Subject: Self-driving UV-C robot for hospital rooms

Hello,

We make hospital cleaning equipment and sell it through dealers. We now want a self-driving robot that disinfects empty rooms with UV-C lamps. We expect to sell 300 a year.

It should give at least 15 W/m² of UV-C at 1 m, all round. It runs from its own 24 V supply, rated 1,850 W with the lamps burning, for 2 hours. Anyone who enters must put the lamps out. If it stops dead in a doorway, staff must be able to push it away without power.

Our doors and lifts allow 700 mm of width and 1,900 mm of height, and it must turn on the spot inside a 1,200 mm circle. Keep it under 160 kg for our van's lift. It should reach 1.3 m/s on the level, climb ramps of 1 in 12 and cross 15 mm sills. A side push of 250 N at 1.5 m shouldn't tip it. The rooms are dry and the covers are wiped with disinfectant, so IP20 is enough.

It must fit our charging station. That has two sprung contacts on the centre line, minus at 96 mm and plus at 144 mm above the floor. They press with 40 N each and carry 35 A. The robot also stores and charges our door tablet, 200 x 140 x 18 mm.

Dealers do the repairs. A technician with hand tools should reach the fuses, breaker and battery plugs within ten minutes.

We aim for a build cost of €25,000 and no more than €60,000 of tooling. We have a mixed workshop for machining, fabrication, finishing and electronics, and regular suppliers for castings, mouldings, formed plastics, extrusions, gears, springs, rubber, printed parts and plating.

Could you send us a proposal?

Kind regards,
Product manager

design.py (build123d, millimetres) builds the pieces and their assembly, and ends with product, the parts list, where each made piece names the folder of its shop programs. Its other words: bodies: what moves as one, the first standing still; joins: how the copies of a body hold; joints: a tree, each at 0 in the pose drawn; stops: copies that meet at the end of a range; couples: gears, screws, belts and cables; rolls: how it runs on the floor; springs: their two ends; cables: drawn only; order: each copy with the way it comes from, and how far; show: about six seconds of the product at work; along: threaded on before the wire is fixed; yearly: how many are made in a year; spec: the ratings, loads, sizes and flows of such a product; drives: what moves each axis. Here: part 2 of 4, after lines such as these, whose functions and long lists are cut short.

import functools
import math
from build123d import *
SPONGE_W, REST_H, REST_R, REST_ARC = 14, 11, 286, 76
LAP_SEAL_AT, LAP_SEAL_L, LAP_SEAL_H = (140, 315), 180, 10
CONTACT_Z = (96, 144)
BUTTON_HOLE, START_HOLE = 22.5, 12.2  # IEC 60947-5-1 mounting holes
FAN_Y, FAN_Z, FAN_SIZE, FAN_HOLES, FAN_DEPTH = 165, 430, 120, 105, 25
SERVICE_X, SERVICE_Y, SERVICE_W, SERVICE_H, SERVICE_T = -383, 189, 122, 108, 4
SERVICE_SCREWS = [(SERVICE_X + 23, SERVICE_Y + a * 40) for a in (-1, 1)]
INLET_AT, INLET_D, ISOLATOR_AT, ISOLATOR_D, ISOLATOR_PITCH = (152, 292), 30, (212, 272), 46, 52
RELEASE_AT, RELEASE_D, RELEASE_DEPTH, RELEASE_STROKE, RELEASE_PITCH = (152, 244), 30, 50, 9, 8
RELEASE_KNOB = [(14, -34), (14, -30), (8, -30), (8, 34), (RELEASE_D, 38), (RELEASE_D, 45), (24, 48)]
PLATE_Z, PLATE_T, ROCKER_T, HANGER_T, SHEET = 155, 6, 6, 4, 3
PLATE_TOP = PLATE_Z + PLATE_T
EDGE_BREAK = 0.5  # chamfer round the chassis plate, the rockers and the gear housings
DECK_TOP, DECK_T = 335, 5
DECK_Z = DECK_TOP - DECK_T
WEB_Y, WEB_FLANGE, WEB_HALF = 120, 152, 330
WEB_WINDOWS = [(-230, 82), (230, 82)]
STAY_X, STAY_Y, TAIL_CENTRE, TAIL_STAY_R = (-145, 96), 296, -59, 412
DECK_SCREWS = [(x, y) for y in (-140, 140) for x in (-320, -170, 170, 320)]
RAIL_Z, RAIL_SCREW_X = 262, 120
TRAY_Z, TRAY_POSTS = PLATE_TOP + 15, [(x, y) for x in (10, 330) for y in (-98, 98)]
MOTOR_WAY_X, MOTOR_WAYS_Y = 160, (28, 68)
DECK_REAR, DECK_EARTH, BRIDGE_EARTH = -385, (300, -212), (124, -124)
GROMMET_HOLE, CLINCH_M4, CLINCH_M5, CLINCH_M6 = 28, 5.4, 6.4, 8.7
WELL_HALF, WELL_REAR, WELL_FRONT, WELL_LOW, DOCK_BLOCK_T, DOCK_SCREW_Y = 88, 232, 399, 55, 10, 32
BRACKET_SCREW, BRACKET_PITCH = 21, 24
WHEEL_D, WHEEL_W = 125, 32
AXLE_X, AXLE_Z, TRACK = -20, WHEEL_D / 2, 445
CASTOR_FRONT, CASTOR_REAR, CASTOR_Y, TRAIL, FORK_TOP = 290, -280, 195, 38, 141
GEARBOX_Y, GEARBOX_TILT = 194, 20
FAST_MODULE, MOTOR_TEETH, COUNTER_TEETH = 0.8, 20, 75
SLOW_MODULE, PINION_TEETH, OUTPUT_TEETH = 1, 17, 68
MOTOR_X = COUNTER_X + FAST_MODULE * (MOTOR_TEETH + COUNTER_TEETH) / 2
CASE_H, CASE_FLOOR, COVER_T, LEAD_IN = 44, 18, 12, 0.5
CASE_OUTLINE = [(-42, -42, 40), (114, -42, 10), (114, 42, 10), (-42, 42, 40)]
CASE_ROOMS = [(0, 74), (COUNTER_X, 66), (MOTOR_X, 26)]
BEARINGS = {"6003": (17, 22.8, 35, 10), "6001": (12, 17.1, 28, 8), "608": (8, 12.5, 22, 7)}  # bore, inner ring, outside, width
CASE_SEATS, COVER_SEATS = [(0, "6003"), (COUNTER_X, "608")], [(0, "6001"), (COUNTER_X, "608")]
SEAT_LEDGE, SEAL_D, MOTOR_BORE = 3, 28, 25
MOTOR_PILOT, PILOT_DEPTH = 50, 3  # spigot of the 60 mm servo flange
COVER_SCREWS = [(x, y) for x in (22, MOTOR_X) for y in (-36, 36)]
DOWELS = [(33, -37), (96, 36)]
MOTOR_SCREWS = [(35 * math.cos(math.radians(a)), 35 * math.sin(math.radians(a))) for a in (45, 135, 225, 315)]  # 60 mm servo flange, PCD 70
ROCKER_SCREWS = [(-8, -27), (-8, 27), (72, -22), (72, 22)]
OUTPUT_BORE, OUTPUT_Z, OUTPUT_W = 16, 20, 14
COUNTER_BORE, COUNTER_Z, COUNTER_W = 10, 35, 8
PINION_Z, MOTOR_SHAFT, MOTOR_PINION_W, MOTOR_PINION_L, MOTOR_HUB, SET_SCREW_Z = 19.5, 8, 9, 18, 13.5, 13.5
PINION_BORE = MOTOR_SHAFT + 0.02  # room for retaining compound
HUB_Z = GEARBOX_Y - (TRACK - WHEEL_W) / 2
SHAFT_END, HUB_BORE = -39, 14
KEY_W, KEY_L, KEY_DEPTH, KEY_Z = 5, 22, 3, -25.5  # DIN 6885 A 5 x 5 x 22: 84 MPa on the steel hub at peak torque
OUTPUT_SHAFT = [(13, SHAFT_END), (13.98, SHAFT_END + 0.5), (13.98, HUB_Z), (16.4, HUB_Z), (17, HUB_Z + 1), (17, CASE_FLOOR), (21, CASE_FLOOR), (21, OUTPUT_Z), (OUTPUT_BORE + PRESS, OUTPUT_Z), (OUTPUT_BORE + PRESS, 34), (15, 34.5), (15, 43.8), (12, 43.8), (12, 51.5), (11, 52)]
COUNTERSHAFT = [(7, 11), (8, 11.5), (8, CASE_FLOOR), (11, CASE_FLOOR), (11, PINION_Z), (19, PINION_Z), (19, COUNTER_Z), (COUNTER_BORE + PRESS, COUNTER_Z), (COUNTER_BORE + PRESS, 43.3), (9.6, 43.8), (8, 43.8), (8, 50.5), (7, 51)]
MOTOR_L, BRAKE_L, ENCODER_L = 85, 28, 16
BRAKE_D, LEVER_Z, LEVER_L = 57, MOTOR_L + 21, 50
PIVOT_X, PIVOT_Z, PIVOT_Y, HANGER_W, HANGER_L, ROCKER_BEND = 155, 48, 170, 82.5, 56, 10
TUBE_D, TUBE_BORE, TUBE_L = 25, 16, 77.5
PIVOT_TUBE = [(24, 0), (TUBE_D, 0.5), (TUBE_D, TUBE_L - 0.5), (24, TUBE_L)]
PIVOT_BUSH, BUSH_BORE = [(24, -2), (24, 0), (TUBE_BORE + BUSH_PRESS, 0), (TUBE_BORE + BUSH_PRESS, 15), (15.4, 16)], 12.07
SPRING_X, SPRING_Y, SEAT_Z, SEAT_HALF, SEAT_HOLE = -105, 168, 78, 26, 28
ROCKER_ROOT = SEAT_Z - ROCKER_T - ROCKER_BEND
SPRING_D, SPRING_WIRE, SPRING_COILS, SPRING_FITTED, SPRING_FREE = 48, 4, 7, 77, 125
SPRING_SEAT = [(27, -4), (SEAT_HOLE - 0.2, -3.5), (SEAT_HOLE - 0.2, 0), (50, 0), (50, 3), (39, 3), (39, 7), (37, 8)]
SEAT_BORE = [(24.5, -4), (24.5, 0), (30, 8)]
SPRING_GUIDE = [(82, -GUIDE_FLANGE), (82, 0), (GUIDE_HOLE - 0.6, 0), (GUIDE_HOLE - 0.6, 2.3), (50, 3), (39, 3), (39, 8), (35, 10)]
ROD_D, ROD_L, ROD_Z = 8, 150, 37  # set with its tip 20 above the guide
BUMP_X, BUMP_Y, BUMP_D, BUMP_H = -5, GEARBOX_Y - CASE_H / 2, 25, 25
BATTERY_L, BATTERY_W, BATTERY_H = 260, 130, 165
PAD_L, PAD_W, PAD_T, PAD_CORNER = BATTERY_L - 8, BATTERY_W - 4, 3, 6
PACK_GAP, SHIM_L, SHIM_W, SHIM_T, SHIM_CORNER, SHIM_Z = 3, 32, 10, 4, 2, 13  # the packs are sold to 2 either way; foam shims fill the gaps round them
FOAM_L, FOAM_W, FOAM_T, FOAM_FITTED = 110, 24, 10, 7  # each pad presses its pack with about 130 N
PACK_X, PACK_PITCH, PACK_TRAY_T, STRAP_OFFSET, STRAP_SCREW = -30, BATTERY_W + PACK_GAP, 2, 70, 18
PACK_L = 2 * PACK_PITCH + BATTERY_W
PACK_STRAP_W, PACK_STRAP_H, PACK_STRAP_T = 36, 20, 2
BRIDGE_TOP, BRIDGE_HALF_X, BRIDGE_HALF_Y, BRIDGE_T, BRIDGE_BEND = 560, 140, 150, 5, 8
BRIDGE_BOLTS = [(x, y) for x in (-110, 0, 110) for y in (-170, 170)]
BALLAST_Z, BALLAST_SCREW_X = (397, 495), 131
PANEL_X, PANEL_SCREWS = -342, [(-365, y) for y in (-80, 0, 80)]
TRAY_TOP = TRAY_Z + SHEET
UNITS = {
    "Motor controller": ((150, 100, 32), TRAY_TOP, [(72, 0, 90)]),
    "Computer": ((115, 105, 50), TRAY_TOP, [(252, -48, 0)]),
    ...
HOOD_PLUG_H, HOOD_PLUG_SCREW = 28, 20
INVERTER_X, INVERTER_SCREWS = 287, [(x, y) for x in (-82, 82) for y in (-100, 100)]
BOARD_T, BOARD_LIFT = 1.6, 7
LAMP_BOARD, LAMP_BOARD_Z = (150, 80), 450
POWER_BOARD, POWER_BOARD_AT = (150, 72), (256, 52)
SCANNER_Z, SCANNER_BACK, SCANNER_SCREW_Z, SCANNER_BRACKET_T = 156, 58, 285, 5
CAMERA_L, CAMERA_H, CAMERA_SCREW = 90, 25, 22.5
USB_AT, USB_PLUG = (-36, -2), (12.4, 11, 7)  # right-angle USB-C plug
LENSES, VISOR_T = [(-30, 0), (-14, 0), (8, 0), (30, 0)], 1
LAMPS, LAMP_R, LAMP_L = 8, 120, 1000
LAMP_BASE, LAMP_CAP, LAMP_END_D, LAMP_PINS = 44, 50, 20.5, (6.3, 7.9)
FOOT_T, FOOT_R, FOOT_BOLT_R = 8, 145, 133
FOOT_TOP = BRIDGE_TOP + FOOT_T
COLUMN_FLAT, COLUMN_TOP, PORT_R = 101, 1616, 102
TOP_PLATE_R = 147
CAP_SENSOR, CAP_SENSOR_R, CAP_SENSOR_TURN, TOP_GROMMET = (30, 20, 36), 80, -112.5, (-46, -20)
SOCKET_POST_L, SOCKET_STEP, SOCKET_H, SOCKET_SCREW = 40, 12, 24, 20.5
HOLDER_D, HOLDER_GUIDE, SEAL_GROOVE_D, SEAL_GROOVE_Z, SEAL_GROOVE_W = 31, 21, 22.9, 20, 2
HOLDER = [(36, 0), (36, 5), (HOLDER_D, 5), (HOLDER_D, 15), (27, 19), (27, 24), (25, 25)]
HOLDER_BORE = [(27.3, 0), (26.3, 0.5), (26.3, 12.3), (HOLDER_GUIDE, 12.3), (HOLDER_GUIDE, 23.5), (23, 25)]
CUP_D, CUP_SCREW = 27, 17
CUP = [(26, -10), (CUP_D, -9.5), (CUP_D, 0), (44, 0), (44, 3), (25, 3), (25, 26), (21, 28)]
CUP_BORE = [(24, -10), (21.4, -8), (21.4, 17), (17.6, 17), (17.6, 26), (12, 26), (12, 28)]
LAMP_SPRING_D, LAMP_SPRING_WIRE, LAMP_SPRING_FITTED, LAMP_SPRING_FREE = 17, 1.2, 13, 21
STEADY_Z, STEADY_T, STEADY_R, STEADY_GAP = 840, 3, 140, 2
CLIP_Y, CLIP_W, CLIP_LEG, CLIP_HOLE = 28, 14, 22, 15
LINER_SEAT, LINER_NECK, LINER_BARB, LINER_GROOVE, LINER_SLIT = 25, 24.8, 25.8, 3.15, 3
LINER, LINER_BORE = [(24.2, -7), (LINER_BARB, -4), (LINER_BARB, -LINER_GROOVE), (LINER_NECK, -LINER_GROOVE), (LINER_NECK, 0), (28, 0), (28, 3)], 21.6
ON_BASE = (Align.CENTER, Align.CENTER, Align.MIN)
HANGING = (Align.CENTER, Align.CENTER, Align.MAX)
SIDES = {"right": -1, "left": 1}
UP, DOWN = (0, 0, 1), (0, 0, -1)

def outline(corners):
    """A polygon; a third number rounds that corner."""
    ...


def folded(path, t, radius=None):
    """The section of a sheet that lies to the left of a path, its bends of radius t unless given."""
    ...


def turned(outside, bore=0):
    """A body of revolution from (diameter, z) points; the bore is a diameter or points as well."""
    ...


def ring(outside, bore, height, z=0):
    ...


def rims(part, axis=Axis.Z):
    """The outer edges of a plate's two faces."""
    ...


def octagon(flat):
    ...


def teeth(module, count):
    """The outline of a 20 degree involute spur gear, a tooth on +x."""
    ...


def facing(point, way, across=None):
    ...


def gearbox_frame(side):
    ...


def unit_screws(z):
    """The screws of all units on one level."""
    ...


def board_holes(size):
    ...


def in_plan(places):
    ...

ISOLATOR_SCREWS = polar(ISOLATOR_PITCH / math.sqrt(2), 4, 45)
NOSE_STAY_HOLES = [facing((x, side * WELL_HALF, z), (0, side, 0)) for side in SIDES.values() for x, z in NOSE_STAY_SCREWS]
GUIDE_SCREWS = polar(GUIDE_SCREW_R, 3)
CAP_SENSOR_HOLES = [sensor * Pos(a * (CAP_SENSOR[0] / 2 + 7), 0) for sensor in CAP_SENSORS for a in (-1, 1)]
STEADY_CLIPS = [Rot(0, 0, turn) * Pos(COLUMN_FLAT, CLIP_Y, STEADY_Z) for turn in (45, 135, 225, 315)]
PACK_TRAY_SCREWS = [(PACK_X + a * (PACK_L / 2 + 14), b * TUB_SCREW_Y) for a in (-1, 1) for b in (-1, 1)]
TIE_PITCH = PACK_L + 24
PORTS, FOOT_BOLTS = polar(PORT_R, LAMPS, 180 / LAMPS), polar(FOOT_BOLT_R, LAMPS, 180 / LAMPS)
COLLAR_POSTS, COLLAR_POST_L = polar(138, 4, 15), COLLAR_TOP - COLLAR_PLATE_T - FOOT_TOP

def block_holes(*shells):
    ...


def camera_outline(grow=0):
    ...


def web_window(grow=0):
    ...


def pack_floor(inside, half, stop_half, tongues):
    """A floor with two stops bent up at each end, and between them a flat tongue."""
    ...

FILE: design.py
def make_service_panel():
    """Hangs under the deck's tail with the battery isolator, the charging inlet and the brake release."""
    with BuildPart() as part:
        with BuildSketch(Plane.XZ.offset(-SERVICE_Y)):
            add(folded([(34, DECK_Z), (0, DECK_Z), (0, DECK_Z - SERVICE_H)], SERVICE_T))
        extrude(amount=SERVICE_W / 2, both=True)
        fillet(part.edges().filter_by(Axis.X).group_by(Axis.Z)[0], 6)
        with BuildSketch(Plane.YZ):
            with Locations(INLET_AT, RELEASE_AT):
                Circle(BUTTON_HOLE / 2)
            with Locations(ISOLATOR_AT):
                Circle(ISOLATOR_D / 2 + 0.3)
                with Locations(*ISOLATOR_SCREWS):
                    Circle(2.25)
        extrude(amount=SERVICE_T, mode=Mode.SUBTRACT)
        with Locations(*[(x - SERVICE_X, y, DECK_Z) for x, y in SERVICE_SCREWS]):
            Hole(2.75, SERVICE_T)
    return part.part


def make_control_tray():
    with BuildPart() as part:
        with BuildSketch():
            with Locations((170, 0)):
                RectangleRounded(340, 216, 8)
            with Locations((MOTOR_WAY_X, 0)), GridLocations(0, sum(MOTOR_WAYS_Y), 1, 2):
                RectangleRounded(36, 76, 10, mode=Mode.SUBTRACT)
            with Locations(*TRAY_POSTS):
                Circle(2.75, mode=Mode.SUBTRACT)
            with Locations(*in_plan(unit_screws(TRAY_TOP))):
                Circle(CLINCH_M4 / 2, mode=Mode.SUBTRACT)
            with Locations(POWER_BOARD_AT), Locations(*board_holes(POWER_BOARD)):
                Circle(2.1, mode=Mode.SUBTRACT)
        extrude(amount=SHEET)
    return part.part


CONTACT_PITCH, CONTACT_STUD, CONTACT_THREAD, CONTACT_NECK, CONTACT_FLATS, CONTACT_NECK_L = CONTACT_Z[1] - CONTACT_Z[0], 6, 19, 12, 10, 5
DOCK_CONTACT = [(4.6, -27), (CONTACT_STUD, -26.3), (CONTACT_STUD, -CONTACT_NECK_L), (CONTACT_NECK, -CONTACT_NECK_L), (CONTACT_NECK, 0), (20, 0), (20, 12), (18, 13)]
DOCK_BLOCK, DOCK_POCKET, DOCK_POCKET_DEPTH = (2 * DOCK_SCREW_Y + 20, 68, 5), (CONTACT_NECK + 2, CONTACT_FLATS + 0.2, 3), CONTACT_NECK_L + 0.5


def make_dock_block():
    with BuildPart() as part:
        with BuildSketch():
            RectangleRounded(*DOCK_BLOCK)
            with GridLocations(0, CONTACT_PITCH, 1, 2):
                Circle(CONTACT_STUD / 2 + 0.1, mode=Mode.SUBTRACT)
        extrude(amount=DOCK_BLOCK_T)
        with BuildSketch(Plane.XY.offset(DOCK_BLOCK_T)):
            with GridLocations(0, CONTACT_PITCH, 1, 2):
                RectangleRounded(*DOCK_POCKET)
        extrude(amount=-DOCK_POCKET_DEPTH, mode=Mode.SUBTRACT)
        with Locations((-DOCK_SCREW_Y, 0, DOCK_BLOCK_T), (DOCK_SCREW_Y, 0, DOCK_BLOCK_T)):
            CounterSinkHole(2.25, 4.5, counter_sink_angle=90)
    return part.part


def make_dock_contact():
    """Head and M6 stud in one piece; the neck's flats key it in the block."""
    with BuildPart() as part:
        add(turned(DOCK_CONTACT))
        with GridLocations(0, CONTACT_FLATS + 4, 1, 2):
            Box(CONTACT_NECK, 4, CONTACT_NECK_L, align=HANGING, mode=Mode.SUBTRACT)
    return part.part


# ================================================================ drive units


def case_room():
    with BuildSketch(Plane.XY.offset(CASE_FLOOR)) as sketch:
        for x, d in CASE_ROOMS:
            with Locations((x, 0)):
                Circle(d / 2)
    return sketch.sketch


def bore_with_lead_in(d, depth):
    return turned([(d, -depth), (d, -LEAD_IN), (d + 2 * LEAD_IN, 0)])


def blind_hole(d, depth, core, core_depth):
    """A tapped or reamed hole with its drilled core and point."""
    return turned([(0.02, -core_depth), (core, core * math.tan(math.radians(20)) / 2 - core_depth), (core, -depth), (d, -depth), (d, 0)])


def make_gear_case():
    with BuildPart() as part:
        extrude(outline(CASE_OUTLINE), amount=CASE_H)
        chamfer(rims(part), EDGE_BREAK)
        extrude(case_room(), amount=CASE_H, mode=Mode.SUBTRACT)
        for x, name in CASE_SEATS:
            _, _, d, width = BEARINGS[name]
            with Locations((x, 0, CASE_FLOOR)):
                add(bore_with_lead_in(d, width), mode=Mode.SUBTRACT)
                Hole(d / 2 - SEAT_LEDGE - 0.5, width + 1)
        with Locations(Rot(180, 0, 0)):
            add(bore_with_lead_in(SEAL_D, CASE_FLOOR), mode=Mode.SUBTRACT)
        with Locations(*[facing((x, y, 0), DOWN) for x, y in ROCKER_SCREWS]):
            add(blind_hole(6, 12, 5, 15), mode=Mode.SUBTRACT)
        with Locations(*[(x, y, CASE_H) for x, y in COVER_SCREWS]):
            add(blind_hole(4, 10, 3.3, 13), mode=Mode.SUBTRACT)
        with Locations(*[(x, y, CASE_H) for x, y in DOWELS]):
            add(blind_hole(4, 8, 3.8, 10), mode=Mode.SUBTRACT)
    return part.part


def make_gear_cover():
    with BuildPart() as part:
        extrude(outline(CASE_OUTLINE), amount=COVER_T)
        chamfer(rims(part), EDGE_BREAK)
        for x, name in COVER_SEATS:
            _, _, d, width = BEARINGS[name]
            with Locations(facing((x, 0, 0), DOWN)):
                add(bore_with_lead_in(d, width), mode=Mode.SUBTRACT)
                Hole(d / 2 - SEAT_LEDGE - 0.5, width + 1)
        with Locations((MOTOR_X, 0, COVER_T)):
            add(bore_with_lead_in(MOTOR_PILOT, PILOT_DEPTH), mode=Mode.SUBTRACT)
            Hole(MOTOR_BORE / 2)
            with Locations(*MOTOR_SCREWS):
                Hole(2.5)
        with Locations(*COVER_SCREWS):
            Hole(2.25)
        with Locations(*DOWELS):
            Hole(4.03 / 2)
    return part.part


def keyseat():
    with BuildSketch(Plane.YZ.offset(HUB_BORE / 2 - KEY_DEPTH)) as sketch:
        with Locations((0, KEY_Z)):
            SlotOverall(KEY_L, KEY_W, rotation=90)
    return sketch.sketch


def make_output_shaft():
    with BuildPart() as part:
        add(turned(OUTPUT_SHAFT))
        extrude(keyseat(), amount=KEY_W, mode=Mode.SUBTRACT)
        with Locations(facing((0, 0, SHAFT_END), DOWN)):
            add(blind_hole(5, 10, 4.2, 13), mode=Mode.SUBTRACT)
    return part.part


def gear(module, count, width, bore):
    with BuildPart() as part:
        extrude(teeth(module, count), amount=width, dir=UP)
        with Locations(Rot(180, 0, 0)):
            add(bore_with_lead_in(bore, width), mode=Mode.SUBTRACT)
    return part.part


def make_output_gear():
    return gear(SLOW_MODULE, OUTPUT_TEETH, OUTPUT_W, OUTPUT_BORE)


def make_counter_gear():
    return gear(FAST_MODULE, COUNTER_TEETH, COUNTER_W, COUNTER_BORE)


def make_countershaft():
    with BuildPart() as part:
        add(turned([(min(d, 11), z) for d, z in COUNTERSHAFT if (d, z) != (19, PINION_Z)]))
        extrude(Pos(0, 0, PINION_Z) * teeth(SLOW_MODULE, PINION_TEETH), amount=COUNTER_Z - PINION_Z, dir=UP)
    return part.part


def make_motor_pinion():
    with BuildPart() as part:
        extrude(teeth(FAST_MODULE, MOTOR_TEETH), amount=MOTOR_PINION_W, dir=UP)
        Cylinder(MOTOR_HUB / 2, MOTOR_PINION_L, align=ON_BASE)
        with Locations((0, 0, MOTOR_PINION_L)):
            add(bore_with_lead_in(PINION_BORE, MOTOR_PINION_L), mode=Mode.SUBTRACT)
        with Locations(facing((0, 0, SET_SCREW_Z), (1, 0, 0))):
            Cylinder(1.5, MOTOR_HUB, align=ON_BASE, mode=Mode.SUBTRACT)
    return part.part


def rocker_arm():
    """The flat of a rocker, which ends 1 short of the seat's bend."""
    root = ROCKER_ROOT
    bolts = [(gearbox_frame(-1) * Pos(x, y)).position for x, y in ROCKER_SCREWS]
    with BuildSketch(Plane.XZ.offset(GEARBOX_Y)) as sketch:
        add(outline([
            (SPRING_X - SEAT_HALF, root - 26, 6), (-15, 22, 40), (PIVOT_X + 20, PIVOT_Z - 19, 18), (PIVOT_X + 20, PIVOT_Z + 16, 18), (35, 130, 20), (-50, 94, 10),
            (-70, root - 6, 3), (SPRING_X + SEAT_HALF, root - 6, 3), (SPRING_X + SEAT_HALF, root - 1), (SPRING_X - SEAT_HALF, root - 1),
        ]))
        for d, points in ((22, [(AXLE_X, AXLE_Z)]), (TUBE_D + 0.2, [(PIVOT_X, PIVOT_Z)]), (6.6, [(p.X, p.Z) for p in bolts])):
            with Locations(*points):
                Circle(d / 2, mode=Mode.SUBTRACT)
    return sketch.sketch


def make_right_rocker(edge=EDGE_BREAK):
    """The plate that carries a drive unit from its pivot, with the spring's seat bent inboard."""
    outer, end = -GEARBOX_Y - ROCKER_T, ROCKER_ROOT - 1
    with BuildPart() as part:
        extrude(rocker_arm(), amount=ROCKER_T)
        if edge:
            chamfer(rims(part, Axis.Y) - part.faces().sort_by_distance((SPRING_X, outer + ROCKER_T / 2, end))[0].edges(), edge)
        with BuildSketch(Plane.YZ.offset(SPRING_X)):
            add(folded([(SEAT_HALF - SPRING_Y, SEAT_Z), (outer, SEAT_Z), (outer, end)], ROCKER_T, ROCKER_BEND))
        extrude(amount=SEAT_HALF, both=True)
        if edge:
            chamfer(part.faces().sort_by(Axis.Y)[-1].edges(), edge)
        with Locations((SPRING_X, -SPRING_Y, SEAT_Z)):
            Hole(SEAT_HOLE / 2)
    return part.part


def make_left_rocker(edge=EDGE_BREAK):
    with BuildPart() as part:
        mirror(make_right_rocker(edge), about=Plane.XZ)
    return part.part


def make_pivot_tube():
    return turned(PIVOT_TUBE, TUBE_BORE)


def make_pivot_bush():
    return turned(PIVOT_BUSH, BUSH_BORE)


def make_spring_seat():
    return turned(SPRING_SEAT, SEAT_BORE)


def make_spring_guide():
    """Closes the spring's hole in the chassis plate from above, on a pilot; its thread is the nut of the rod."""
    with BuildPart() as part:
        add(turned(SPRING_GUIDE, ROD_D))
        with Locations(*GUIDE_SCREWS):
            Hole(2.75)
    return part.part


def make_rocker_spring():
    return ring(SPRING_D, SPRING_D - 2 * SPRING_WIRE, SPRING_FITTED)


# ================================================================ power module


def make_battery_pad():
    with BuildPart() as part:
        with BuildSketch():
            RectangleRounded(PAD_L, PAD_W, PAD_CORNER)
        extrude(amount=PAD_T)
    return part.part


def make_strap_pad():
    with BuildPart() as part:
        with BuildSketch():
            RectangleRounded(FOAM_L, FOAM_W, PAD_CORNER)
        extrude(amount=FOAM_T)
    return part.part


def make_pack_shim():
    with BuildPart() as part:
        with BuildSketch():
            RectangleRounded(SHIM_L, SHIM_W, SHIM_CORNER)
        extrude(amount=SHIM_T)
    return part.part


LOW_STRAP_H = PAD_T + BATTERY_W + FOAM_FITTED


def make_battery_strap():
    """Over the platform's battery, which lies on its side."""
    half, end = BATTERY_H / 2 + PACK_GAP, BATTERY_H / 2 + STRAP_SCREW + 9
    with BuildPart() as part:
        with BuildSketch(Plane.XZ):
            add(folded([(-end, 0), (-half, 0), (-half, LOW_STRAP_H), (half, LOW_STRAP_H), (half, 0), (end, 0)], SHEET))
        extrude(amount=FOAM_W / 2, both=True)
        with GridLocations(BATTERY_H + 2 * STRAP_SCREW, 0, 2, 1):
            Hole(3)
    return part.part


def make_pack_strap():
    """A channel over the three upper packs; its forked front end draws out from under its tie bolt, so that the hood can stay on."""
    half = PACK_STRAP_W / 2
    with BuildPart() as part:
        with BuildSketch(Plane.YZ):
            add(folded([(-half, PACK_STRAP_H), (-half, 0), (half, 0), (half, PACK_STRAP_H)], PACK_STRAP_T))
        extrude(amount=TIE_PITCH / 2 + 12, both=True)
        with BuildSketch():
            with Locations((-TIE_PITCH / 2, 0)):
                Circle(3.3)
            SlotCenterPoint((TIE_PITCH / 2 + 10, 0), (TIE_PITCH / 2, 0), 6.6)
        extrude(amount=PACK_STRAP_T, mode=Mode.SUBTRACT)
    return part.part


def make_battery_tray():
    half, tongue = BATTERY_L / 2 + PACK_GAP + PACK_TRAY_T, TIE_PITCH / 2 + 12
    with BuildPart() as part:
        add(pack_floor(PACK_L + 2 * PACK_GAP, half - 6, half - 12, (-tongue, tongue)))
        with BuildSketch(Plane.YZ):
            add(folded([(-half, 24), (-half, 0), (half, 0), (half, 24)], PACK_TRAY_T))
        extrude(amount=PACK_L / 2 - 10, both=True)
        with Locations(*[(x - PACK_X, y) for x, y in PACK_TRAY_SCREWS]):
            Hole(2.75)
    return part.part


def make_bridge():
    """The upper frame: stands over the batteries, carries the tower on top and the ballasts on its legs."""
    top, leg = BRIDGE_TOP - DECK_TOP - BRIDGE_T, BRIDGE_HALF_Y - BRIDGE_T
    with BuildPart() as part:
        with BuildSketch(Plane.YZ):
            add(folded([(-185, 0), (-leg, 0), (-leg, top), (leg, top), (leg, 0), (185, 0)], BRIDGE_T, BRIDGE_BEND))
        extrude(amount=BRIDGE_HALF_X, both=True)
        for d, points in ((6.6, BRIDGE_BOLTS), (CLINCH_M6, FOOT_BOLTS), (CLINCH_M5, [BRIDGE_EARTH]), (60, [(0, 0)])):
            with Locations(*points):
                Hole(d / 2)
        with BuildSketch(Plane.XZ):
            with Locations(*[(0, z - DECK_TOP) for z in BALLAST_Z]), GridLocations(2 * BALLAST_SCREW_X, 0, 2, 1):
                Circle(CLINCH_M4 / 2)
        extrude(amount=BRIDGE_HALF_Y, both=True, mode=Mode.SUBTRACT)
    return part.part


def make_fan_panel():
    """Stands still: carries the two fans behind its guard slots, and the lamp board."""
    with BuildPart() as part:
        with BuildSketch(Plane.XZ):
            add(folded([(-34, 0), (0, 0), (0, 163)], SHEET))
        extrude(amount=FAN_Y + 45 + 20, both=True)
        with BuildSketch(Plane.YZ):
            with Locations((-FAN_Y, FAN_Z - DECK_TOP), (FAN_Y, FAN_Z - DECK_TOP)):
                with GridLocations(0, 12, 1, 9):
                    SlotOverall(88, 9)  # finger guard
                with GridLocations(FAN_HOLES, FAN_HOLES, 2, 2):
                    Circle(CLINCH_M4 / 2)
            with Locations((0, LAMP_BOARD_Z - DECK_TOP)), Locations(*board_holes(LAMP_BOARD)):
                Circle(2.1)
        extrude(amount=-SHEET, mode=Mode.SUBTRACT)
        with Locations(*[(x - PANEL_X, y) for x, y in PANEL_SCREWS]):
            Hole(2.75)
    return part.part


def board(size):
    with BuildPart() as part:
        Box(*size, BOARD_T, align=ON_BASE)
        with Locations(*board_holes(size)):
            Hole(1.6)
    return part.part


def make_lamp_board():
    return board(LAMP_BOARD)


def make_power_board():
    return board(POWER_BOARD)


# ================================================================ tower


def column_section():
    """A mirror-bright octagon, a flat behind each lamp, with a screw boss in each corner."""
    with BuildSketch() as room:
        add(octagon(COLUMN_FLAT - SHEET))
        with Locations(*PORTS):
            Circle(7, mode=Mode.SUBTRACT)
        fillet(room.vertices(), 1.5)
    with BuildSketch() as sketch:
        add(octagon(COLUMN_FLAT))
        fillet(sketch.vertices(), 3)
        add(room.sketch, mode=Mode.SUBTRACT)
    return sketch.sketch


STEADY_SCREWS = [clip * facing((0, 0, -CLIP_HOLE), (1, 0, 0)) for clip in STEADY_CLIPS]
COLUMN_EARTH = facing((-10, -COLUMN_FLAT, 590), (0, -1, 0), (1, 0, 0))
COLUMN_L = COLUMN_TOP - FOOT_TOP


def make_column():
    with BuildPart() as part:
        extrude(column_section(), amount=COLUMN_L)
        with Locations(*[facing((x, y, 0), DOWN) for x, y in PORTS], *[Pos(x, y, COLUMN_L) for x, y in PORTS[::2]]):
            add(turned([(0.02, -24), (5, -22.5), (5, -20), (6, -20), (6, 0)]), mode=Mode.SUBTRACT)
        with Locations(*[Pos(0, 0, -FOOT_TOP) * place for place in STEADY_SCREWS]):
            Hole(1.5, SHEET + 1)
        with Locations(Pos(0, 0, -FOOT_TOP) * COLUMN_EARTH):
            Hole(CLINCH_M5 / 2, SHEET + 1)
    return part.part


def make_foot_plate():
    with BuildPart() as part:
        with BuildSketch():
            Circle(FOOT_R)
            Circle(30, mode=Mode.SUBTRACT)
            with Locations(*FOOT_BOLTS):
                Circle(3.4, mode=Mode.SUBTRACT)
            with Locations(*COLLAR_POSTS):
                Circle(2, mode=Mode.SUBTRACT)
            with PolarLocations(LAMP_R, LAMPS), GridLocations(0, 2 * SOCKET_SCREW, 1, 2):
                Circle(1.5, mode=Mode.SUBTRACT)
        extrude(amount=FOOT_T)
        with Locations(*[facing((x, y, 0), DOWN) for x, y in PORTS]):
            CounterSinkHole(3.3, 6.9, counter_sink_angle=90)
    return part.part


def make_top_plate():
    """Its edge is the dark rim under the cap."""
    with BuildPart() as part:
        with BuildSketch():
            Circle(TOP_PLATE_R)
            Circle(START_HOLE / 2, mode=Mode.SUBTRACT)
            with Locations(TOP_GROMMET):
                Circle(GROMMET_HOLE / 2, mode=Mode.SUBTRACT)
            with Locations(*in_plan(CAP_SENSOR_HOLES)):
                Circle(CLINCH_M4 / 2, mode=Mode.SUBTRACT)
            with Locations(*PORTS[::2]):
                Circle(3.3, mode=Mode.SUBTRACT)
            with Locations(*in_plan(block_holes("Cap"))):
                Circle(2.75, mode=Mode.SUBTRACT)
            with PolarLocations(LAMP_R, LAMPS):
                Circle(CUP_D / 2 + 0.15, mode=Mode.SUBTRACT)
                with GridLocations(0, 2 * CUP_SCREW, 1, 2):
                    Circle(1.5, mode=Mode.SUBTRACT)
        extrude(amount=SHEET)
    return part.part


def make_steady():
    """Passes clear over the column; four radial slots centre it on its clips, whatever the extrusion's size."""
    with BuildPart() as part:
        with BuildSketch():
            Circle(STEADY_R)
            add(octagon(COLUMN_FLAT + STEADY_GAP), mode=Mode.SUBTRACT)
            with PolarLocations(LAMP_R, LAMPS):
                Circle(LINER_SEAT / 2, mode=Mode.SUBTRACT)
            with Locations(*[clip * Pos(CLIP_HOLE, 0, -STEADY_Z) for clip in STEADY_CLIPS]):
                SlotCenterToCenter(STEADY_GAP, 3.4, mode=Mode.SUBTRACT)
        extrude(amount=STEADY_T)
    return part.part


def make_steady_clip():
    with BuildPart() as part:
        with BuildSketch(Plane.XZ):
            add(folded([(CLIP_LEG, 0), (0, 0), (0, -CLIP_LEG)], STEADY_T))
        extrude(amount=CLIP_W / 2, both=True)
        with Locations((CLIP_HOLE, 0)):
            Hole(1.5)
        with Locations(facing((0, 0, -CLIP_HOLE), (1, 0, 0))):
            Hole(1.7)
    return part.part


def make_steady_liner():
    """Slit toward the column, so that it closes to pass its barb through the steady"""
    with BuildPart() as part:
        add(turned(LINER, LINER_BORE))
        with Locations((-LINER_SEAT / 2, 0)):
            Box(LINER_SEAT / 2, LINER_SLIT, LINER_SEAT, mode=Mode.SUBTRACT)
    return part.part


def make_lamp_holder():
    with BuildPart() as part:
        add(turned(HOLDER, HOLDER_BORE))
        add(ring(SEAL_GROOVE_D, 0, SEAL_GROOVE_W, SEAL_GROOVE_Z), mode=Mode.SUBTRACT)
    return part.part


def make_lamp_cup():
    with BuildPart() as part:
        add(turned(CUP, CUP_BORE))
        with GridLocations(0, 2 * CUP_SCREW, 1, 2):
            Hole(1.7)
    return part.part


def make_lamp_spring():
    return ring(LAMP_SPRING_D, LAMP_SPRING_D - 2 * LAMP_SPRING_WIRE, LAMP_SPRING_FITTED)

# ================================================================ bought units


def make_lamp_base():
    """Four-pin ceramic base: pins 2.5 x 7 at 6.3 x 7.9."""
    with BuildPart() as part:
        add(turned([(LAMP_END_D - 1.6, 0), (LAMP_END_D, 2), (LAMP_END_D, LAMP_BASE)]))
        with GridLocations(*LAMP_PINS, 2, 2):
            add(turned([(1.5, -7), (2.5, -6.5), (2.5, 0)]))
    return part.part


def make_lamp_electrode():
    """The filament on its stem"""
    return turned([(3, 0), (3, 3), (12, 3), (12, 8)])


def make_lamp_tube():
    return ring(19, 16.6, LAMP_L - LAMP_BASE - LAMP_CAP, LAMP_BASE)


def make_lamp_end():
    return turned([(LAMP_END_D, LAMP_L - LAMP_CAP), (LAMP_END_D, LAMP_L - 1), (LAMP_END_D - 2, LAMP_L)])


def make_lamp_socket():
    with BuildPart() as part:
        add(turned([(33, 0), (33, SOCKET_STEP), (26, SOCKET_STEP), (26, SOCKET_H - 0.4), (25.6, SOCKET_H)]))
        with BuildSketch():
            SlotCenterToCenter(2 * SOCKET_SCREW, 9, rotation=90)
        extrude(amount=4)
        with GridLocations(0, 2 * SOCKET_SCREW, 1, 2):
            Hole(1.7)
        with Locations((0, 0, SOCKET_H)), GridLocations(*LAMP_PINS, 2, 2):
            CounterSinkHole(1.25, 2.25, 8, 60)
    return part.part


def make_drive_wheel():
    outer = HUB_Z - WHEEL_W
    with BuildPart() as part:
        add(ring(WHEEL_D, HUB_BORE, WHEEL_W, outer))
        fillet(part.edges().filter_by(GeomType.CIRCLE).group_by(SortBy.RADIUS)[-1], 5)
        add(ring(96, 0, 5, outer), mode=Mode.SUBTRACT)
        add(ring(96, 36, 11, outer), mode=Mode.SUBTRACT)
        add(ring(96, 36, 11, HUB_Z - 11), mode=Mode.SUBTRACT)
        with Locations((HUB_BORE / 2, 0, HUB_Z)):
            Box(4.6, KEY_W, WHEEL_W, align=HANGING, mode=Mode.SUBTRACT)
    return part.part


def make_key():
    with BuildPart() as part:
        extrude(keyseat(), amount=KEY_W)
    return part.part


def make_bump_stop():
    with BuildPart() as part:
        Cylinder(BUMP_D / 2, BUMP_H, align=ON_BASE)
        fillet(part.edges().sort_by(Axis.Z)[-1], BUMP_D / 2 - 0.5)
        add(turned([*shank(6, PLATE_T), (6, 0)]))
    return part.part


def make_castor_head():
    return turned([(24, FORK_TOP - 9), (24, FORK_TOP - 6), (18, FORK_TOP - 6), (18, FORK_TOP + 0.05), (50, FORK_TOP + 0.05), (50, PLATE_Z - 3), (44, PLATE_Z), (12, PLATE_Z), (12, PLATE_Z + 25)])


def make_castor_fork():
    """A hooded fork that sweeps from the swivel down to the axle."""
    with BuildPart() as part:
        with BuildSketch(Plane.XZ):
            add(outline([(26, FORK_TOP - 2, 5), (26, 116, 20), (-22, 30, 20), (-80, 52, 24), (-66, 106, 50), (-24, FORK_TOP - 2, 8)]))
        extrude(amount=23, both=True)
        fillet(part.faces().filter_by(Plane.XZ).edges(), 4)
        with Locations((0, 0, FORK_TOP)):
            Cylinder(25, 14, align=HANGING)
        with Locations(facing((-TRAIL, 0, AXLE_Z), (0, 1, 0))):
            add(turned([(20, -25), (30, -23), (30, 23), (20, 25)]))  # the caps of the axle
            add(ring(WHEEL_D + 5, 20, WHEEL_W + 3, -WHEEL_W / 2 - 1.5), mode=Mode.SUBTRACT)
            add(ring(22, 11.95, WHEEL_W + 0.2, -WHEEL_W / 2 - 0.1), mode=Mode.SUBTRACT)
        add(turned([(24.1, FORK_TOP - 9.05), (24.1, FORK_TOP - 5.95), (18.05, FORK_TOP - 5.95), (18.05, FORK_TOP)]), mode=Mode.SUBTRACT)
    return part.part


def make_castor_wheel():
    with BuildPart() as part:
        add(ring(WHEEL_D, 12, WHEEL_W, -WHEEL_W / 2))
        fillet(part.edges().filter_by(GeomType.CIRCLE).group_by(SortBy.RADIUS)[-1], 9)
        for z in (-WHEEL_W / 2, WHEEL_W / 2 - 2):
            add(ring(100, 90, 2, z), mode=Mode.SUBTRACT)
    return part.part


def make_motor_stator():
    with BuildPart() as part:
        with BuildSketch():
            RectangleRounded(60, 60, 5)
            with Locations(*MOTOR_SCREWS):
                Circle(2.75, mode=Mode.SUBTRACT)
        extrude(amount=6)
        Cylinder(28.5, MOTOR_L, align=ON_BASE)
        Cylinder(MOTOR_PILOT / 2 - 0.01, 2.5, align=HANGING)
        with Locations((29, 0, MOTOR_L - 17)):
            Box(12, 18, 20)
        Hole(MOTOR_SHAFT / 2 + 0.02)
        add(ring(31, 0, MOTOR_L - 20, 10), mode=Mode.SUBTRACT)
    return part.part


def make_motor_rotor():
    tip = COUNTER_Z - CASE_H - COVER_T
    with BuildPart() as part:
        add(ring(MOTOR_SHAFT - 0.01, 0, MOTOR_L + BRAKE_L + 10 - tip, tip))
        add(ring(30, 0, MOTOR_L - 20.2, 10.1))
        with Locations((MOTOR_SHAFT / 2, 0, tip)):
            Box(1, MOTOR_SHAFT, MOTOR_PINION_L, align=ON_BASE, mode=Mode.SUBTRACT)
    return part.part


def motor_tail(d, length, z, bore_depth):
    with BuildPart() as part:
        with Locations((0, 0, z)):
            Cylinder(d / 2, length, align=ON_BASE)
            Hole(MOTOR_SHAFT / 2 + 0.1, bore_depth)
        with Locations((d / 2, 0, z + length / 2)):
            Box(9, 14, 10)
    return part.part


def make_motor_brake():
    """With the pins of its hand release, and the anchor of the Bowden sheath."""
    with BuildPart() as part:
        add(motor_tail(BRAKE_D, BRAKE_L, MOTOR_L, BRAKE_L))
        with BuildSketch(Plane.XY.offset(MOTOR_L)):
            SlotCenterPoint((15 - LEVER_L, 0), (-LEVER_L, 0), 14)
            with Locations((-LEVER_L, 0)):
                Circle(1.25, mode=Mode.SUBTRACT)
        extrude(amount=SHEET)
        with Locations(*[facing((0, a * BRAKE_D / 2, LEVER_Z), (0, a, 0)) for a in (-1, 1)]):
            add(turned([(7, -1), (7, 1.9), (3.95, 1.9), (3.95, 6)]))
    return part.part


def make_brake_lever():
    """A yoke on the brake's pins: swung toward the motor it lifts the armature, and the brake's springs bring it back."""
    inside = BRAKE_D + 4
    with BuildPart() as part:
        with BuildSketch():
            with Locations((-LEVER_L - 6, 0)):
                Rectangle(LEVER_L, 10, align=(Align.MIN, Align.CENTER))
            RectangleRounded(inside + 6, inside + 6, 27)
            RectangleRounded(inside, inside, 24, mode=Mode.SUBTRACT)
        extrude(amount=4, both=True)
        split(bisect_by=Plane.YZ.offset(5), keep=Keep.BOTTOM)
        with Locations(Plane.XZ):
            Hole(2)
        with Locations((-LEVER_L, 0)):
            Hole(1)
    return part.part


def make_battery():
    with BuildPart() as part:
        Box(BATTERY_L, BATTERY_W, BATTERY_H, align=ON_BASE)
        fillet(part.edges(), 5)
        with Locations((0, 0, BATTERY_H)):
            Box(24, 60, 10, align=ON_BASE)  # holds the fuse and the sockets
    return part.part


def make_scanner():
    """The scanner's housing; it hangs head down, and its head looks along +x."""
    with BuildPart() as part:
        with BuildSketch(Plane.XY.offset(55)):
            add(outline([(-SCANNER_BACK, -51, 6), (47, -51, 46), (47, 51, 46), (-SCANNER_BACK, 51, 6)]))
        extrude(amount=97)
        with Locations(*[facing((-SCANNER_BACK, way * BRACKET_PITCH / 2, SCANNER_SCREW_Z - SCANNER_Z), (-1, 0, 0)) for way in (-1, 1)]):
            Hole(2.5, 9)
    return part.part


def make_scanner_head():
    return turned([(88, 0), (94, 3), (94, 10), (88, 12), (94, 24), (92, 30), (82, 55)])


def make_camera():
    with BuildPart() as part:
        extrude(camera_outline(), amount=-CAMERA_H)
        fillet(part.edges().group_by(Axis.Z)[-1], 1.5)
        extrude(camera_outline(-5), amount=-1, mode=Mode.SUBTRACT)
        with Locations(*[facing((way * CAMERA_SCREW, 0, -CAMERA_H), DOWN) for way in (-1, 1)]):
            Hole(1.5, 4.5)
        with Locations((*USB_AT, -CAMERA_H)):
            Box(*USB_PLUG, align=HANGING)
    return part.part


def make_camera_glass():
    with BuildPart() as part:
        extrude(camera_outline(-5), amount=-1)
        with Locations(*LENSES):
            Hole(4.5, 0.5)
    return part.part


def flanged_unit(length, width, height, ear=7, fins=0):
    """A cased unit with a screw lug at each end."""
    with BuildPart() as part:
        with BuildSketch():
            RectangleRounded(length, width, 3)
        extrude(amount=height)
        with BuildSketch():
            RectangleRounded(length + 2 * ear + 12, min(width - 8, 40), 3)
        extrude(amount=SHEET)
        with GridLocations(length + 2 * ear, 0, 2, 1):
            Hole(2.25)
        if fins:
            with Locations((0, 0, height)), GridLocations(0, width / (fins + 2), 1, fins):
                Box(length - 50, 4, 8, mode=Mode.SUBTRACT)
    return part.part


def make_hood_socket():
    size = UNITS["Hood socket"][0]
    with BuildPart() as part:
        add(flanged_unit(*size))
        with Locations((0, 0, size[2])):
            add(hood_plug_nose(0.15), mode=Mode.SUBTRACT)
            with GridLocations(2 * HOOD_PLUG_SCREW, 0, 2, 1):
                Hole(1.5, 9)
    return part.part


def hood_plug_nose(grow=0):
    """One cut corner keys it."""
    with BuildPart() as part:
        with BuildSketch():
            add(outline([(-13, -11), (13, -11), (13, 6), (8, 11), (-13, 11)]))
            if grow:
                offset(amount=grow, kind=Kind.INTERSECTION)
        extrude(amount=-10 - grow)
    return part.part


def make_hood_plug():
    length, width, _ = UNITS["Hood socket"][0]
    with BuildPart() as part:
        add(slab(length, width, SHEET, 3))
        add(slab(width, width, HOOD_PLUG_H, 3))
        add(hood_plug_nose())
        chamfer(part.edges().group_by(Axis.Z)[0], 1)
        with GridLocations(2 * HOOD_PLUG_SCREW, 0, 2, 1):
            Hole(1.7)
    return part.part


def make_loudspeaker():
    size = UNITS["Loudspeaker"][0]
    with BuildPart() as part:
        add(flanged_unit(*size))
        with Locations((0, 0, size[2])):
            Cone(8, 25, 8, align=HANGING, mode=Mode.SUBTRACT)
    return part.part


def make_isolator():
    """Its body lies behind the panel; boss and knob stand through it."""
    with BuildPart() as part:
        with BuildSketch():
            RectangleRounded(64, 64, 6)
        extrude(amount=-36)
        add(turned([(ISOLATOR_D, 0), (ISOLATOR_D, 19), (ISOLATOR_D - 4, 21)]))
        add(slab(12, 40, 35, 4))
        with Locations(*ISOLATOR_SCREWS):
            Hole(2, 8)
    return part.part


LUG_T, LUG_L, LUG_BARREL = 1.2, 22, 8
EARTH_LUG_T, EARTH_LUG_L, EARTH_LUG_BARREL, TOOTHED_T, EARTH_WASHER_T = 0.8, 18, 5, 0.6, 1.2


def lug(eye, bore, t, length, barrel):
    with BuildPart() as part:
        with BuildSketch():
            Circle(eye / 2)
            Rectangle(length, barrel / 2 + 1, align=(Align.MIN, Align.CENTER))
            Circle(bore / 2, mode=Mode.SUBTRACT)
        extrude(amount=t)
        with Locations(facing((length, 0, barrel / 2 + 0.2), (1, 0, 0))):
            Cylinder(barrel / 2, length / 2, align=HANGING)
    return part.part


def make_ring_lug():
    return lug(12, 6.4, LUG_T, LUG_L, LUG_BARREL)


def make_earth_lug():
    return lug(11, 5.3, EARTH_LUG_T, EARTH_LUG_L, EARTH_LUG_BARREL)


def make_toothed_washer():
    with BuildPart() as part:
        add(ring(10, 5.3, TOOTHED_T))
        with PolarLocations(5, 11):
            Box(2.4, 0.6, 4 * TOOTHED_T, mode=Mode.SUBTRACT)
    return part.part


def make_lamp_breaker():
    size = UNITS["Lamp breaker"][0]
    with BuildPart() as part:
        add(flanged_unit(*size))
        with Locations((0, 0, size[2])):
            Box(8, 30, 10, align=ON_BASE)  # the toggle
    return part.part


def make_inverter():
    with BuildPart() as part:
        with Locations((0, 0, 5)):
            Box(150, 320, 90, align=ON_BASE)
        fillet(part.edges().filter_by(Axis.Y), 6)
        with Locations((0, 0, 95)), GridLocations(12, 0, 10, 1):
            Box(5, 320, 10, mode=Mode.SUBTRACT)
        with GridLocations(0, 200, 1, 2):
            Box(176, 20, 5, align=ON_BASE)
        with Locations(*INVERTER_SCREWS):
            Hole(2.75)
    return part.part


def make_rail():
    """EN 60715 top-hat rail 35 x 7.5."""
    half = [(13.5, 0), (13.5, 6.5), (17.5, 6.5), (17.5, 7.5), (12.5, 7.5), (12.5, 1)]
    with BuildPart() as part:
        with BuildSketch(Plane.YZ):
            add(outline(half + [(-y, z) for y, z in reversed(half)]))
        extrude(amount=RAIL_SCREW_X + 10, both=True)
        with GridLocations(2 * RAIL_SCREW_X, 0, 2, 1):
            Hole(2.75)
    return part.part


def rail_unit(width, height, depth):
    """A housing that clips over the lips of the 35 rail."""
    with BuildPart() as part:
        with Locations((0, 0, 4)):
            Box(width, height, depth - 18, align=ON_BASE)
            Box(width, 45, depth, align=ON_BASE)
            Box(width, 31, 5, mode=Mode.SUBTRACT)
        with Locations((0, 0, 7)):
            Box(width, 35, 1, mode=Mode.SUBTRACT)
    return part.part


def make_fan():
    with BuildPart() as part:
        with BuildSketch():
            RectangleRounded(FAN_SIZE, FAN_SIZE, 6)
            Circle(57, mode=Mode.SUBTRACT)
            with GridLocations(FAN_HOLES, FAN_HOLES, 2, 2):
                Circle(2.25, mode=Mode.SUBTRACT)
        extrude(amount=FAN_DEPTH)
        with PolarLocations(0, 2, 45, 180):
            Box(118, 5, 3, align=ON_BASE)
        add(turned([(42, 0), (42, 3.9), (8, 3.9), (8, 16), (12, 16), (12, 18)]))
    return part.part


def make_fan_rotor():
    with BuildPart() as part:
        add(turned([(42, 4), (42, 23)], [(8.05, 4), (8.05, 15.9), (12.2, 15.9), (12.2, 18.1), (0, 18.1), (0, 23)]))
        with Locations((0, 0, 14)), PolarLocations(36, 7):
            Box(36, 22, 1.5, rotation=(40, 0, 0))
    return part.part


def panel_part(head, thread, depth):
    """A head on z = 0 and a threaded barrel behind the panel."""
    return turned([(thread - 3, -depth), (thread - 3, -14), (thread, -14), (thread, 0), *head])


def make_brake_release():
    """The knob's stem slides between two shoulders, and draws both wires."""
    low, high = RELEASE_KNOB[0][1], RELEASE_KNOB[1][1] + RELEASE_STROKE
    with BuildPart() as part:
        add(panel_part([(28, 0), (28, 4), (16, 6), (16, 14)], 22, RELEASE_DEPTH))
        add(turned([(14.2, low), (14.2, high), (8.1, high), (8.1, 14)]), mode=Mode.SUBTRACT)
        with Locations((0, 0, low)), GridLocations(RELEASE_PITCH, 0, 2, 1):
            Cylinder(1, RELEASE_DEPTH, align=HANGING, mode=Mode.SUBTRACT)
    return part.part


def sponge_section(height):
    return outline([(-SPONGE_W / 2, 0), (SPONGE_W / 2, 0), (SPONGE_W / 2, height, 4), (-SPONGE_W / 2, height, 4)])


def make_hood_rest():
    """On the rear shell's top, under the hood's rim"""
    with BuildPart() as part:
        revolve(Plane.XZ * Pos(REST_R, 0) * sponge_section(REST_H), Axis.Z, REST_ARC)
    return part.part


def make_lap_seal():
    """Centres a flank of the rear shell in the hood"""
    with BuildPart() as part:
        extrude(Plane.XZ.offset(-LAP_SEAL_L / 2) * sponge_section(LAP_SEAL_H), amount=LAP_SEAL_L)
    return part.part


def slab(length, width, height, radius=0.5):
    with BuildPart() as part:
        with BuildSketch():
            RectangleRounded(length, width, radius)
        extrude(amount=height)
    return part.part


def grommet(panel):
    return turned([(32, -2), (32, 0), (GROMMET_HOLE, 0), (GROMMET_HOLE, panel), (32, panel), (32, panel + 2)], 24)


def make_edge_trim():
    with BuildPart() as part:
        extrude(web_window(5), amount=SHEET / 2 + 1.2, both=True)
        extrude(web_window(6), amount=SHEET / 2, both=True, mode=Mode.SUBTRACT)
        extrude(web_window(), amount=SHEET / 2, both=True)
        extrude(web_window(-1.5), amount=SHEET, both=True, mode=Mode.SUBTRACT)
    return part.part


# ================================================================ standard parts

CAP_HEADS = {3: (5.5, 2.5), 4: (7, 3), 5: (8.5, 4), 6: (10, 5)}
BUTTON_KEYS = {3: 2, 4: 2.5, 5: 3, 6: 4}


def socket_screw(shape, key, depth):
    with BuildPart() as part:
        add(turned(shape))
        with BuildSketch(Plane.XY.offset(shape[-1][1])):
            RegularPolygon(key / 2, 6, major_radius=False)
        extrude(amount=-depth, mode=Mode.SUBTRACT)
    return part.part


def shank(d, length):
    return [(0.77 * d, -length), (d, 0.12 * d - length)]


def cap_screw(d, length):
    head, key = CAP_HEADS[d]
    return socket_screw([*shank(d, length), (d, 0), (head, 0), (head, 0.9 * d), (0.9 * head, d)], key, 0.55 * d)


def button_screw(d, length):
    return socket_screw([*shank(d, length), (d, 0), (1.9 * d, 0), (1.9 * d, 0.08 * d), (1.7 * d, 0.22 * d), (0.85 * d, 0.55 * d)], BUTTON_KEYS[d], 0.33 * d)


def countersunk_screw(d, length):
    return socket_screw([*shank(d, length), (d, -0.62 * d), (2.24 * d, 0)], BUTTON_KEYS[d], 0.4 * d)


def hex_bolt(d, length, flats, height):
    with BuildPart() as part:
        with BuildSketch():
            RegularPolygon(flats / 2, 6, major_radius=False)
        extrude(amount=height)
        add(turned([*shank(d, length), (d, 0)]))
    return part.part


def shoulder_screw(d, length, thread, thread_length, head, head_height):
    """ISO 7379; the shoulder is 0.04 under its size."""
    return socket_screw([*shank(thread, length + thread_length), (thread, -length), (d - 0.04, -length), (d - 0.04, 0), (head, 0), (head, head_height)], d / 2, 4)


def make_tub_catch():
    """DIN 923 M5 x 2.5."""
    with BuildPart() as part:
        add(turned([*shank(5, 7), (5, 0), (7, 0), (7, 2.5), (11, 2.5), (11, 5.2)]))
        with Locations((0, 0, 5.2)):
            Box(12, 1.2, 2.6, mode=Mode.SUBTRACT)
    return part.part


def hex_nut(d, flats, height, collar=0):
    with BuildPart() as part:
        with BuildSketch():
            RegularPolygon(flats / 2, 6, major_radius=False)
        extrude(amount=height)
        if collar:
            add(turned([(0.94 * flats, height), (0.8 * flats, height + collar)]))
        Hole(d / 2)
    return part.part


def spacer(d, flats, length, depth):
    with BuildPart() as part:
        with BuildSketch():
            RegularPolygon(flats / 2, 6, major_radius=False)
        extrude(amount=length)
        Cylinder(d / 2, 6, align=HANGING)
        with Locations((0, 0, length)):
            Hole(d / 2, depth)
    return part.part


def inner_ring(name):
    bore, shoulder, _, width = BEARINGS[name]
    return ring(shoulder, bore, width)


def outer_ring(name):
    _, shoulder, outside, width = BEARINGS[name]
    return ring(outside, shoulder + 0.1, width)


# ================================================================ where each copy lies, and when it goes in

PLACES, JOINS, BODIES, JOINTS, COUPLES, STOPS, SPRINGS, DRIVES = {}, [], {"chassis": []}, [], [], [], [], []
FLIP = Rot(180, 0, 0)
# Every screw and plain nut in metal is set with threadlocker, except those that carry current.


def lay(piece, *places, body=None):
    """Records copies of a piece and gives their names."""
    known = PLACES.setdefault(piece, [])
    known += places
    names = [f"{piece}-{k + 1}" for k in range(len(known) - len(places), len(known))]
    if body:
        BODIES.setdefault(body, []).extend(names)
    return names


def place_of(copy):
    piece, _, number = copy.rpartition("-")
    return PLACES[piece][int(number) - 1]


def spot(place, *local):
    return [round(v, 3) for v in (place * Pos(*local)).position]


def way(place, local=UP):
    return [round(v, 6) + 0.0 for v in (place * Pos(*local)).position - place.position]


def put(copies, travel=60, local=UP, on=None, how="press"):
    """Steps that bring copies in along their own axis; on names what each is then joined to."""
    steps = []
    for k, copy in enumerate(copies):
        start = way(place_of(copy), local)
        if steps and steps[-1]["from"] == start:
            steps[-1]["put"].append(copy)
        else:
            steps.append({"put": [copy], "from": start, "travel": travel})
        if on:
            JOINS.append([copy, on[k % len(on)], how])
    return steps


def screws(size, places, body=None, travel=None):
    return put(lay(f"Screw {size}", *places, body=body), travel or int(size.split("x")[1]) + 6)


def group(name, steps, start, travel):
    return [{"group": name, "steps": steps}, {"put": [f"@{name}"], "from": list(start), "travel": travel}]


def level(points, z, turn=Pos()):
    return [Pos(x, y, z) * turn for x, y in points]


def hinge(name, on, at, axis, **more):
    JOINTS.append({"name": name, "type": "hinge", "on": on, "moves": name, "at": list(at), "axis": list(axis), **more})


def clinch(size, holes, t, sheets):
    """Presses nuts into the back of a sheet, behind holes in its face."""
    return put(lay(f"Clinch nut {size}", *[hole * Pos(0, 0, -t) * FLIP for hole in holes]), 20, UP, sheets)


RAILS = [facing((0, side * (WEB_Y + SHEET), RAIL_Z), (0, side, 0), (1, 0, 0)) for side in SIDES.values()]
RAIL_HOLES = [rail * Pos(a * RAIL_SCREW_X, 0) for a in (-1, 1) for rail in RAILS]
DOCK_AT = facing((WELL_FRONT, 0, sum(CONTACT_Z) / 2), (1, 0, 0), (0, 1, 0))
DOCK_HOLES = [DOCK_AT * Pos(a * DOCK_SCREW_Y, 0) for a in (-1, 1)]


def weld_chassis():
    plate = lay("Chassis plate", Pos(0, 0, PLATE_Z))
    webs = lay("Web", Pos(0, 0, PLATE_TOP) * Rot(0, 0, 180), Pos(0, 0, PLATE_TOP))
    stays = [Pos(x, side * STAY_Y, PLATE_Z) * Rot(0, 0, 90 * side) for side in SIDES.values() for x in STAY_X] + [Pos(TAIL_CENTRE, 0, PLATE_Z) * Rot(0, 0, turn) * Pos(TAIL_STAY_R, 0) for turn in (169, 189)]
    below = lay("Skirt stay", *stays) + lay("Nose well", Pos()) + lay("Hanger", Pos(PIVOT_X, -PIVOT_Y, PIVOT_Z), Pos(PIVOT_X, PIVOT_Y, PIVOT_Z))
    return [
        {"put": plate},
        *put(below, 40, DOWN, plate, "weld"),  # MIG fillets
        *put(webs, 60, UP, plate, "weld"),  # MIG stitches
        *clinch("M6", level(DECK_SCREWS, DECK_Z), SHEET, [webs[y > 0] for _, y in DECK_SCREWS]),
        *clinch("M4", RAIL_HOLES, SHEET, webs),
        *clinch("M4", DOCK_HOLES, SHEET, ["Nose well-1"]),
        *clinch("M6", NOSE_STAY_HOLES, SHEET, ["Nose well-1"]),
        *put(lay("Edge trim", *[facing((x, side * (WEB_Y + SHEET / 2), PLATE_TOP + z), (0, side, 0), (1, 0, 0)) for x, z in WEB_WINDOWS for side in SIDES.values()]), 20, UP, webs, "snap"),
    ]
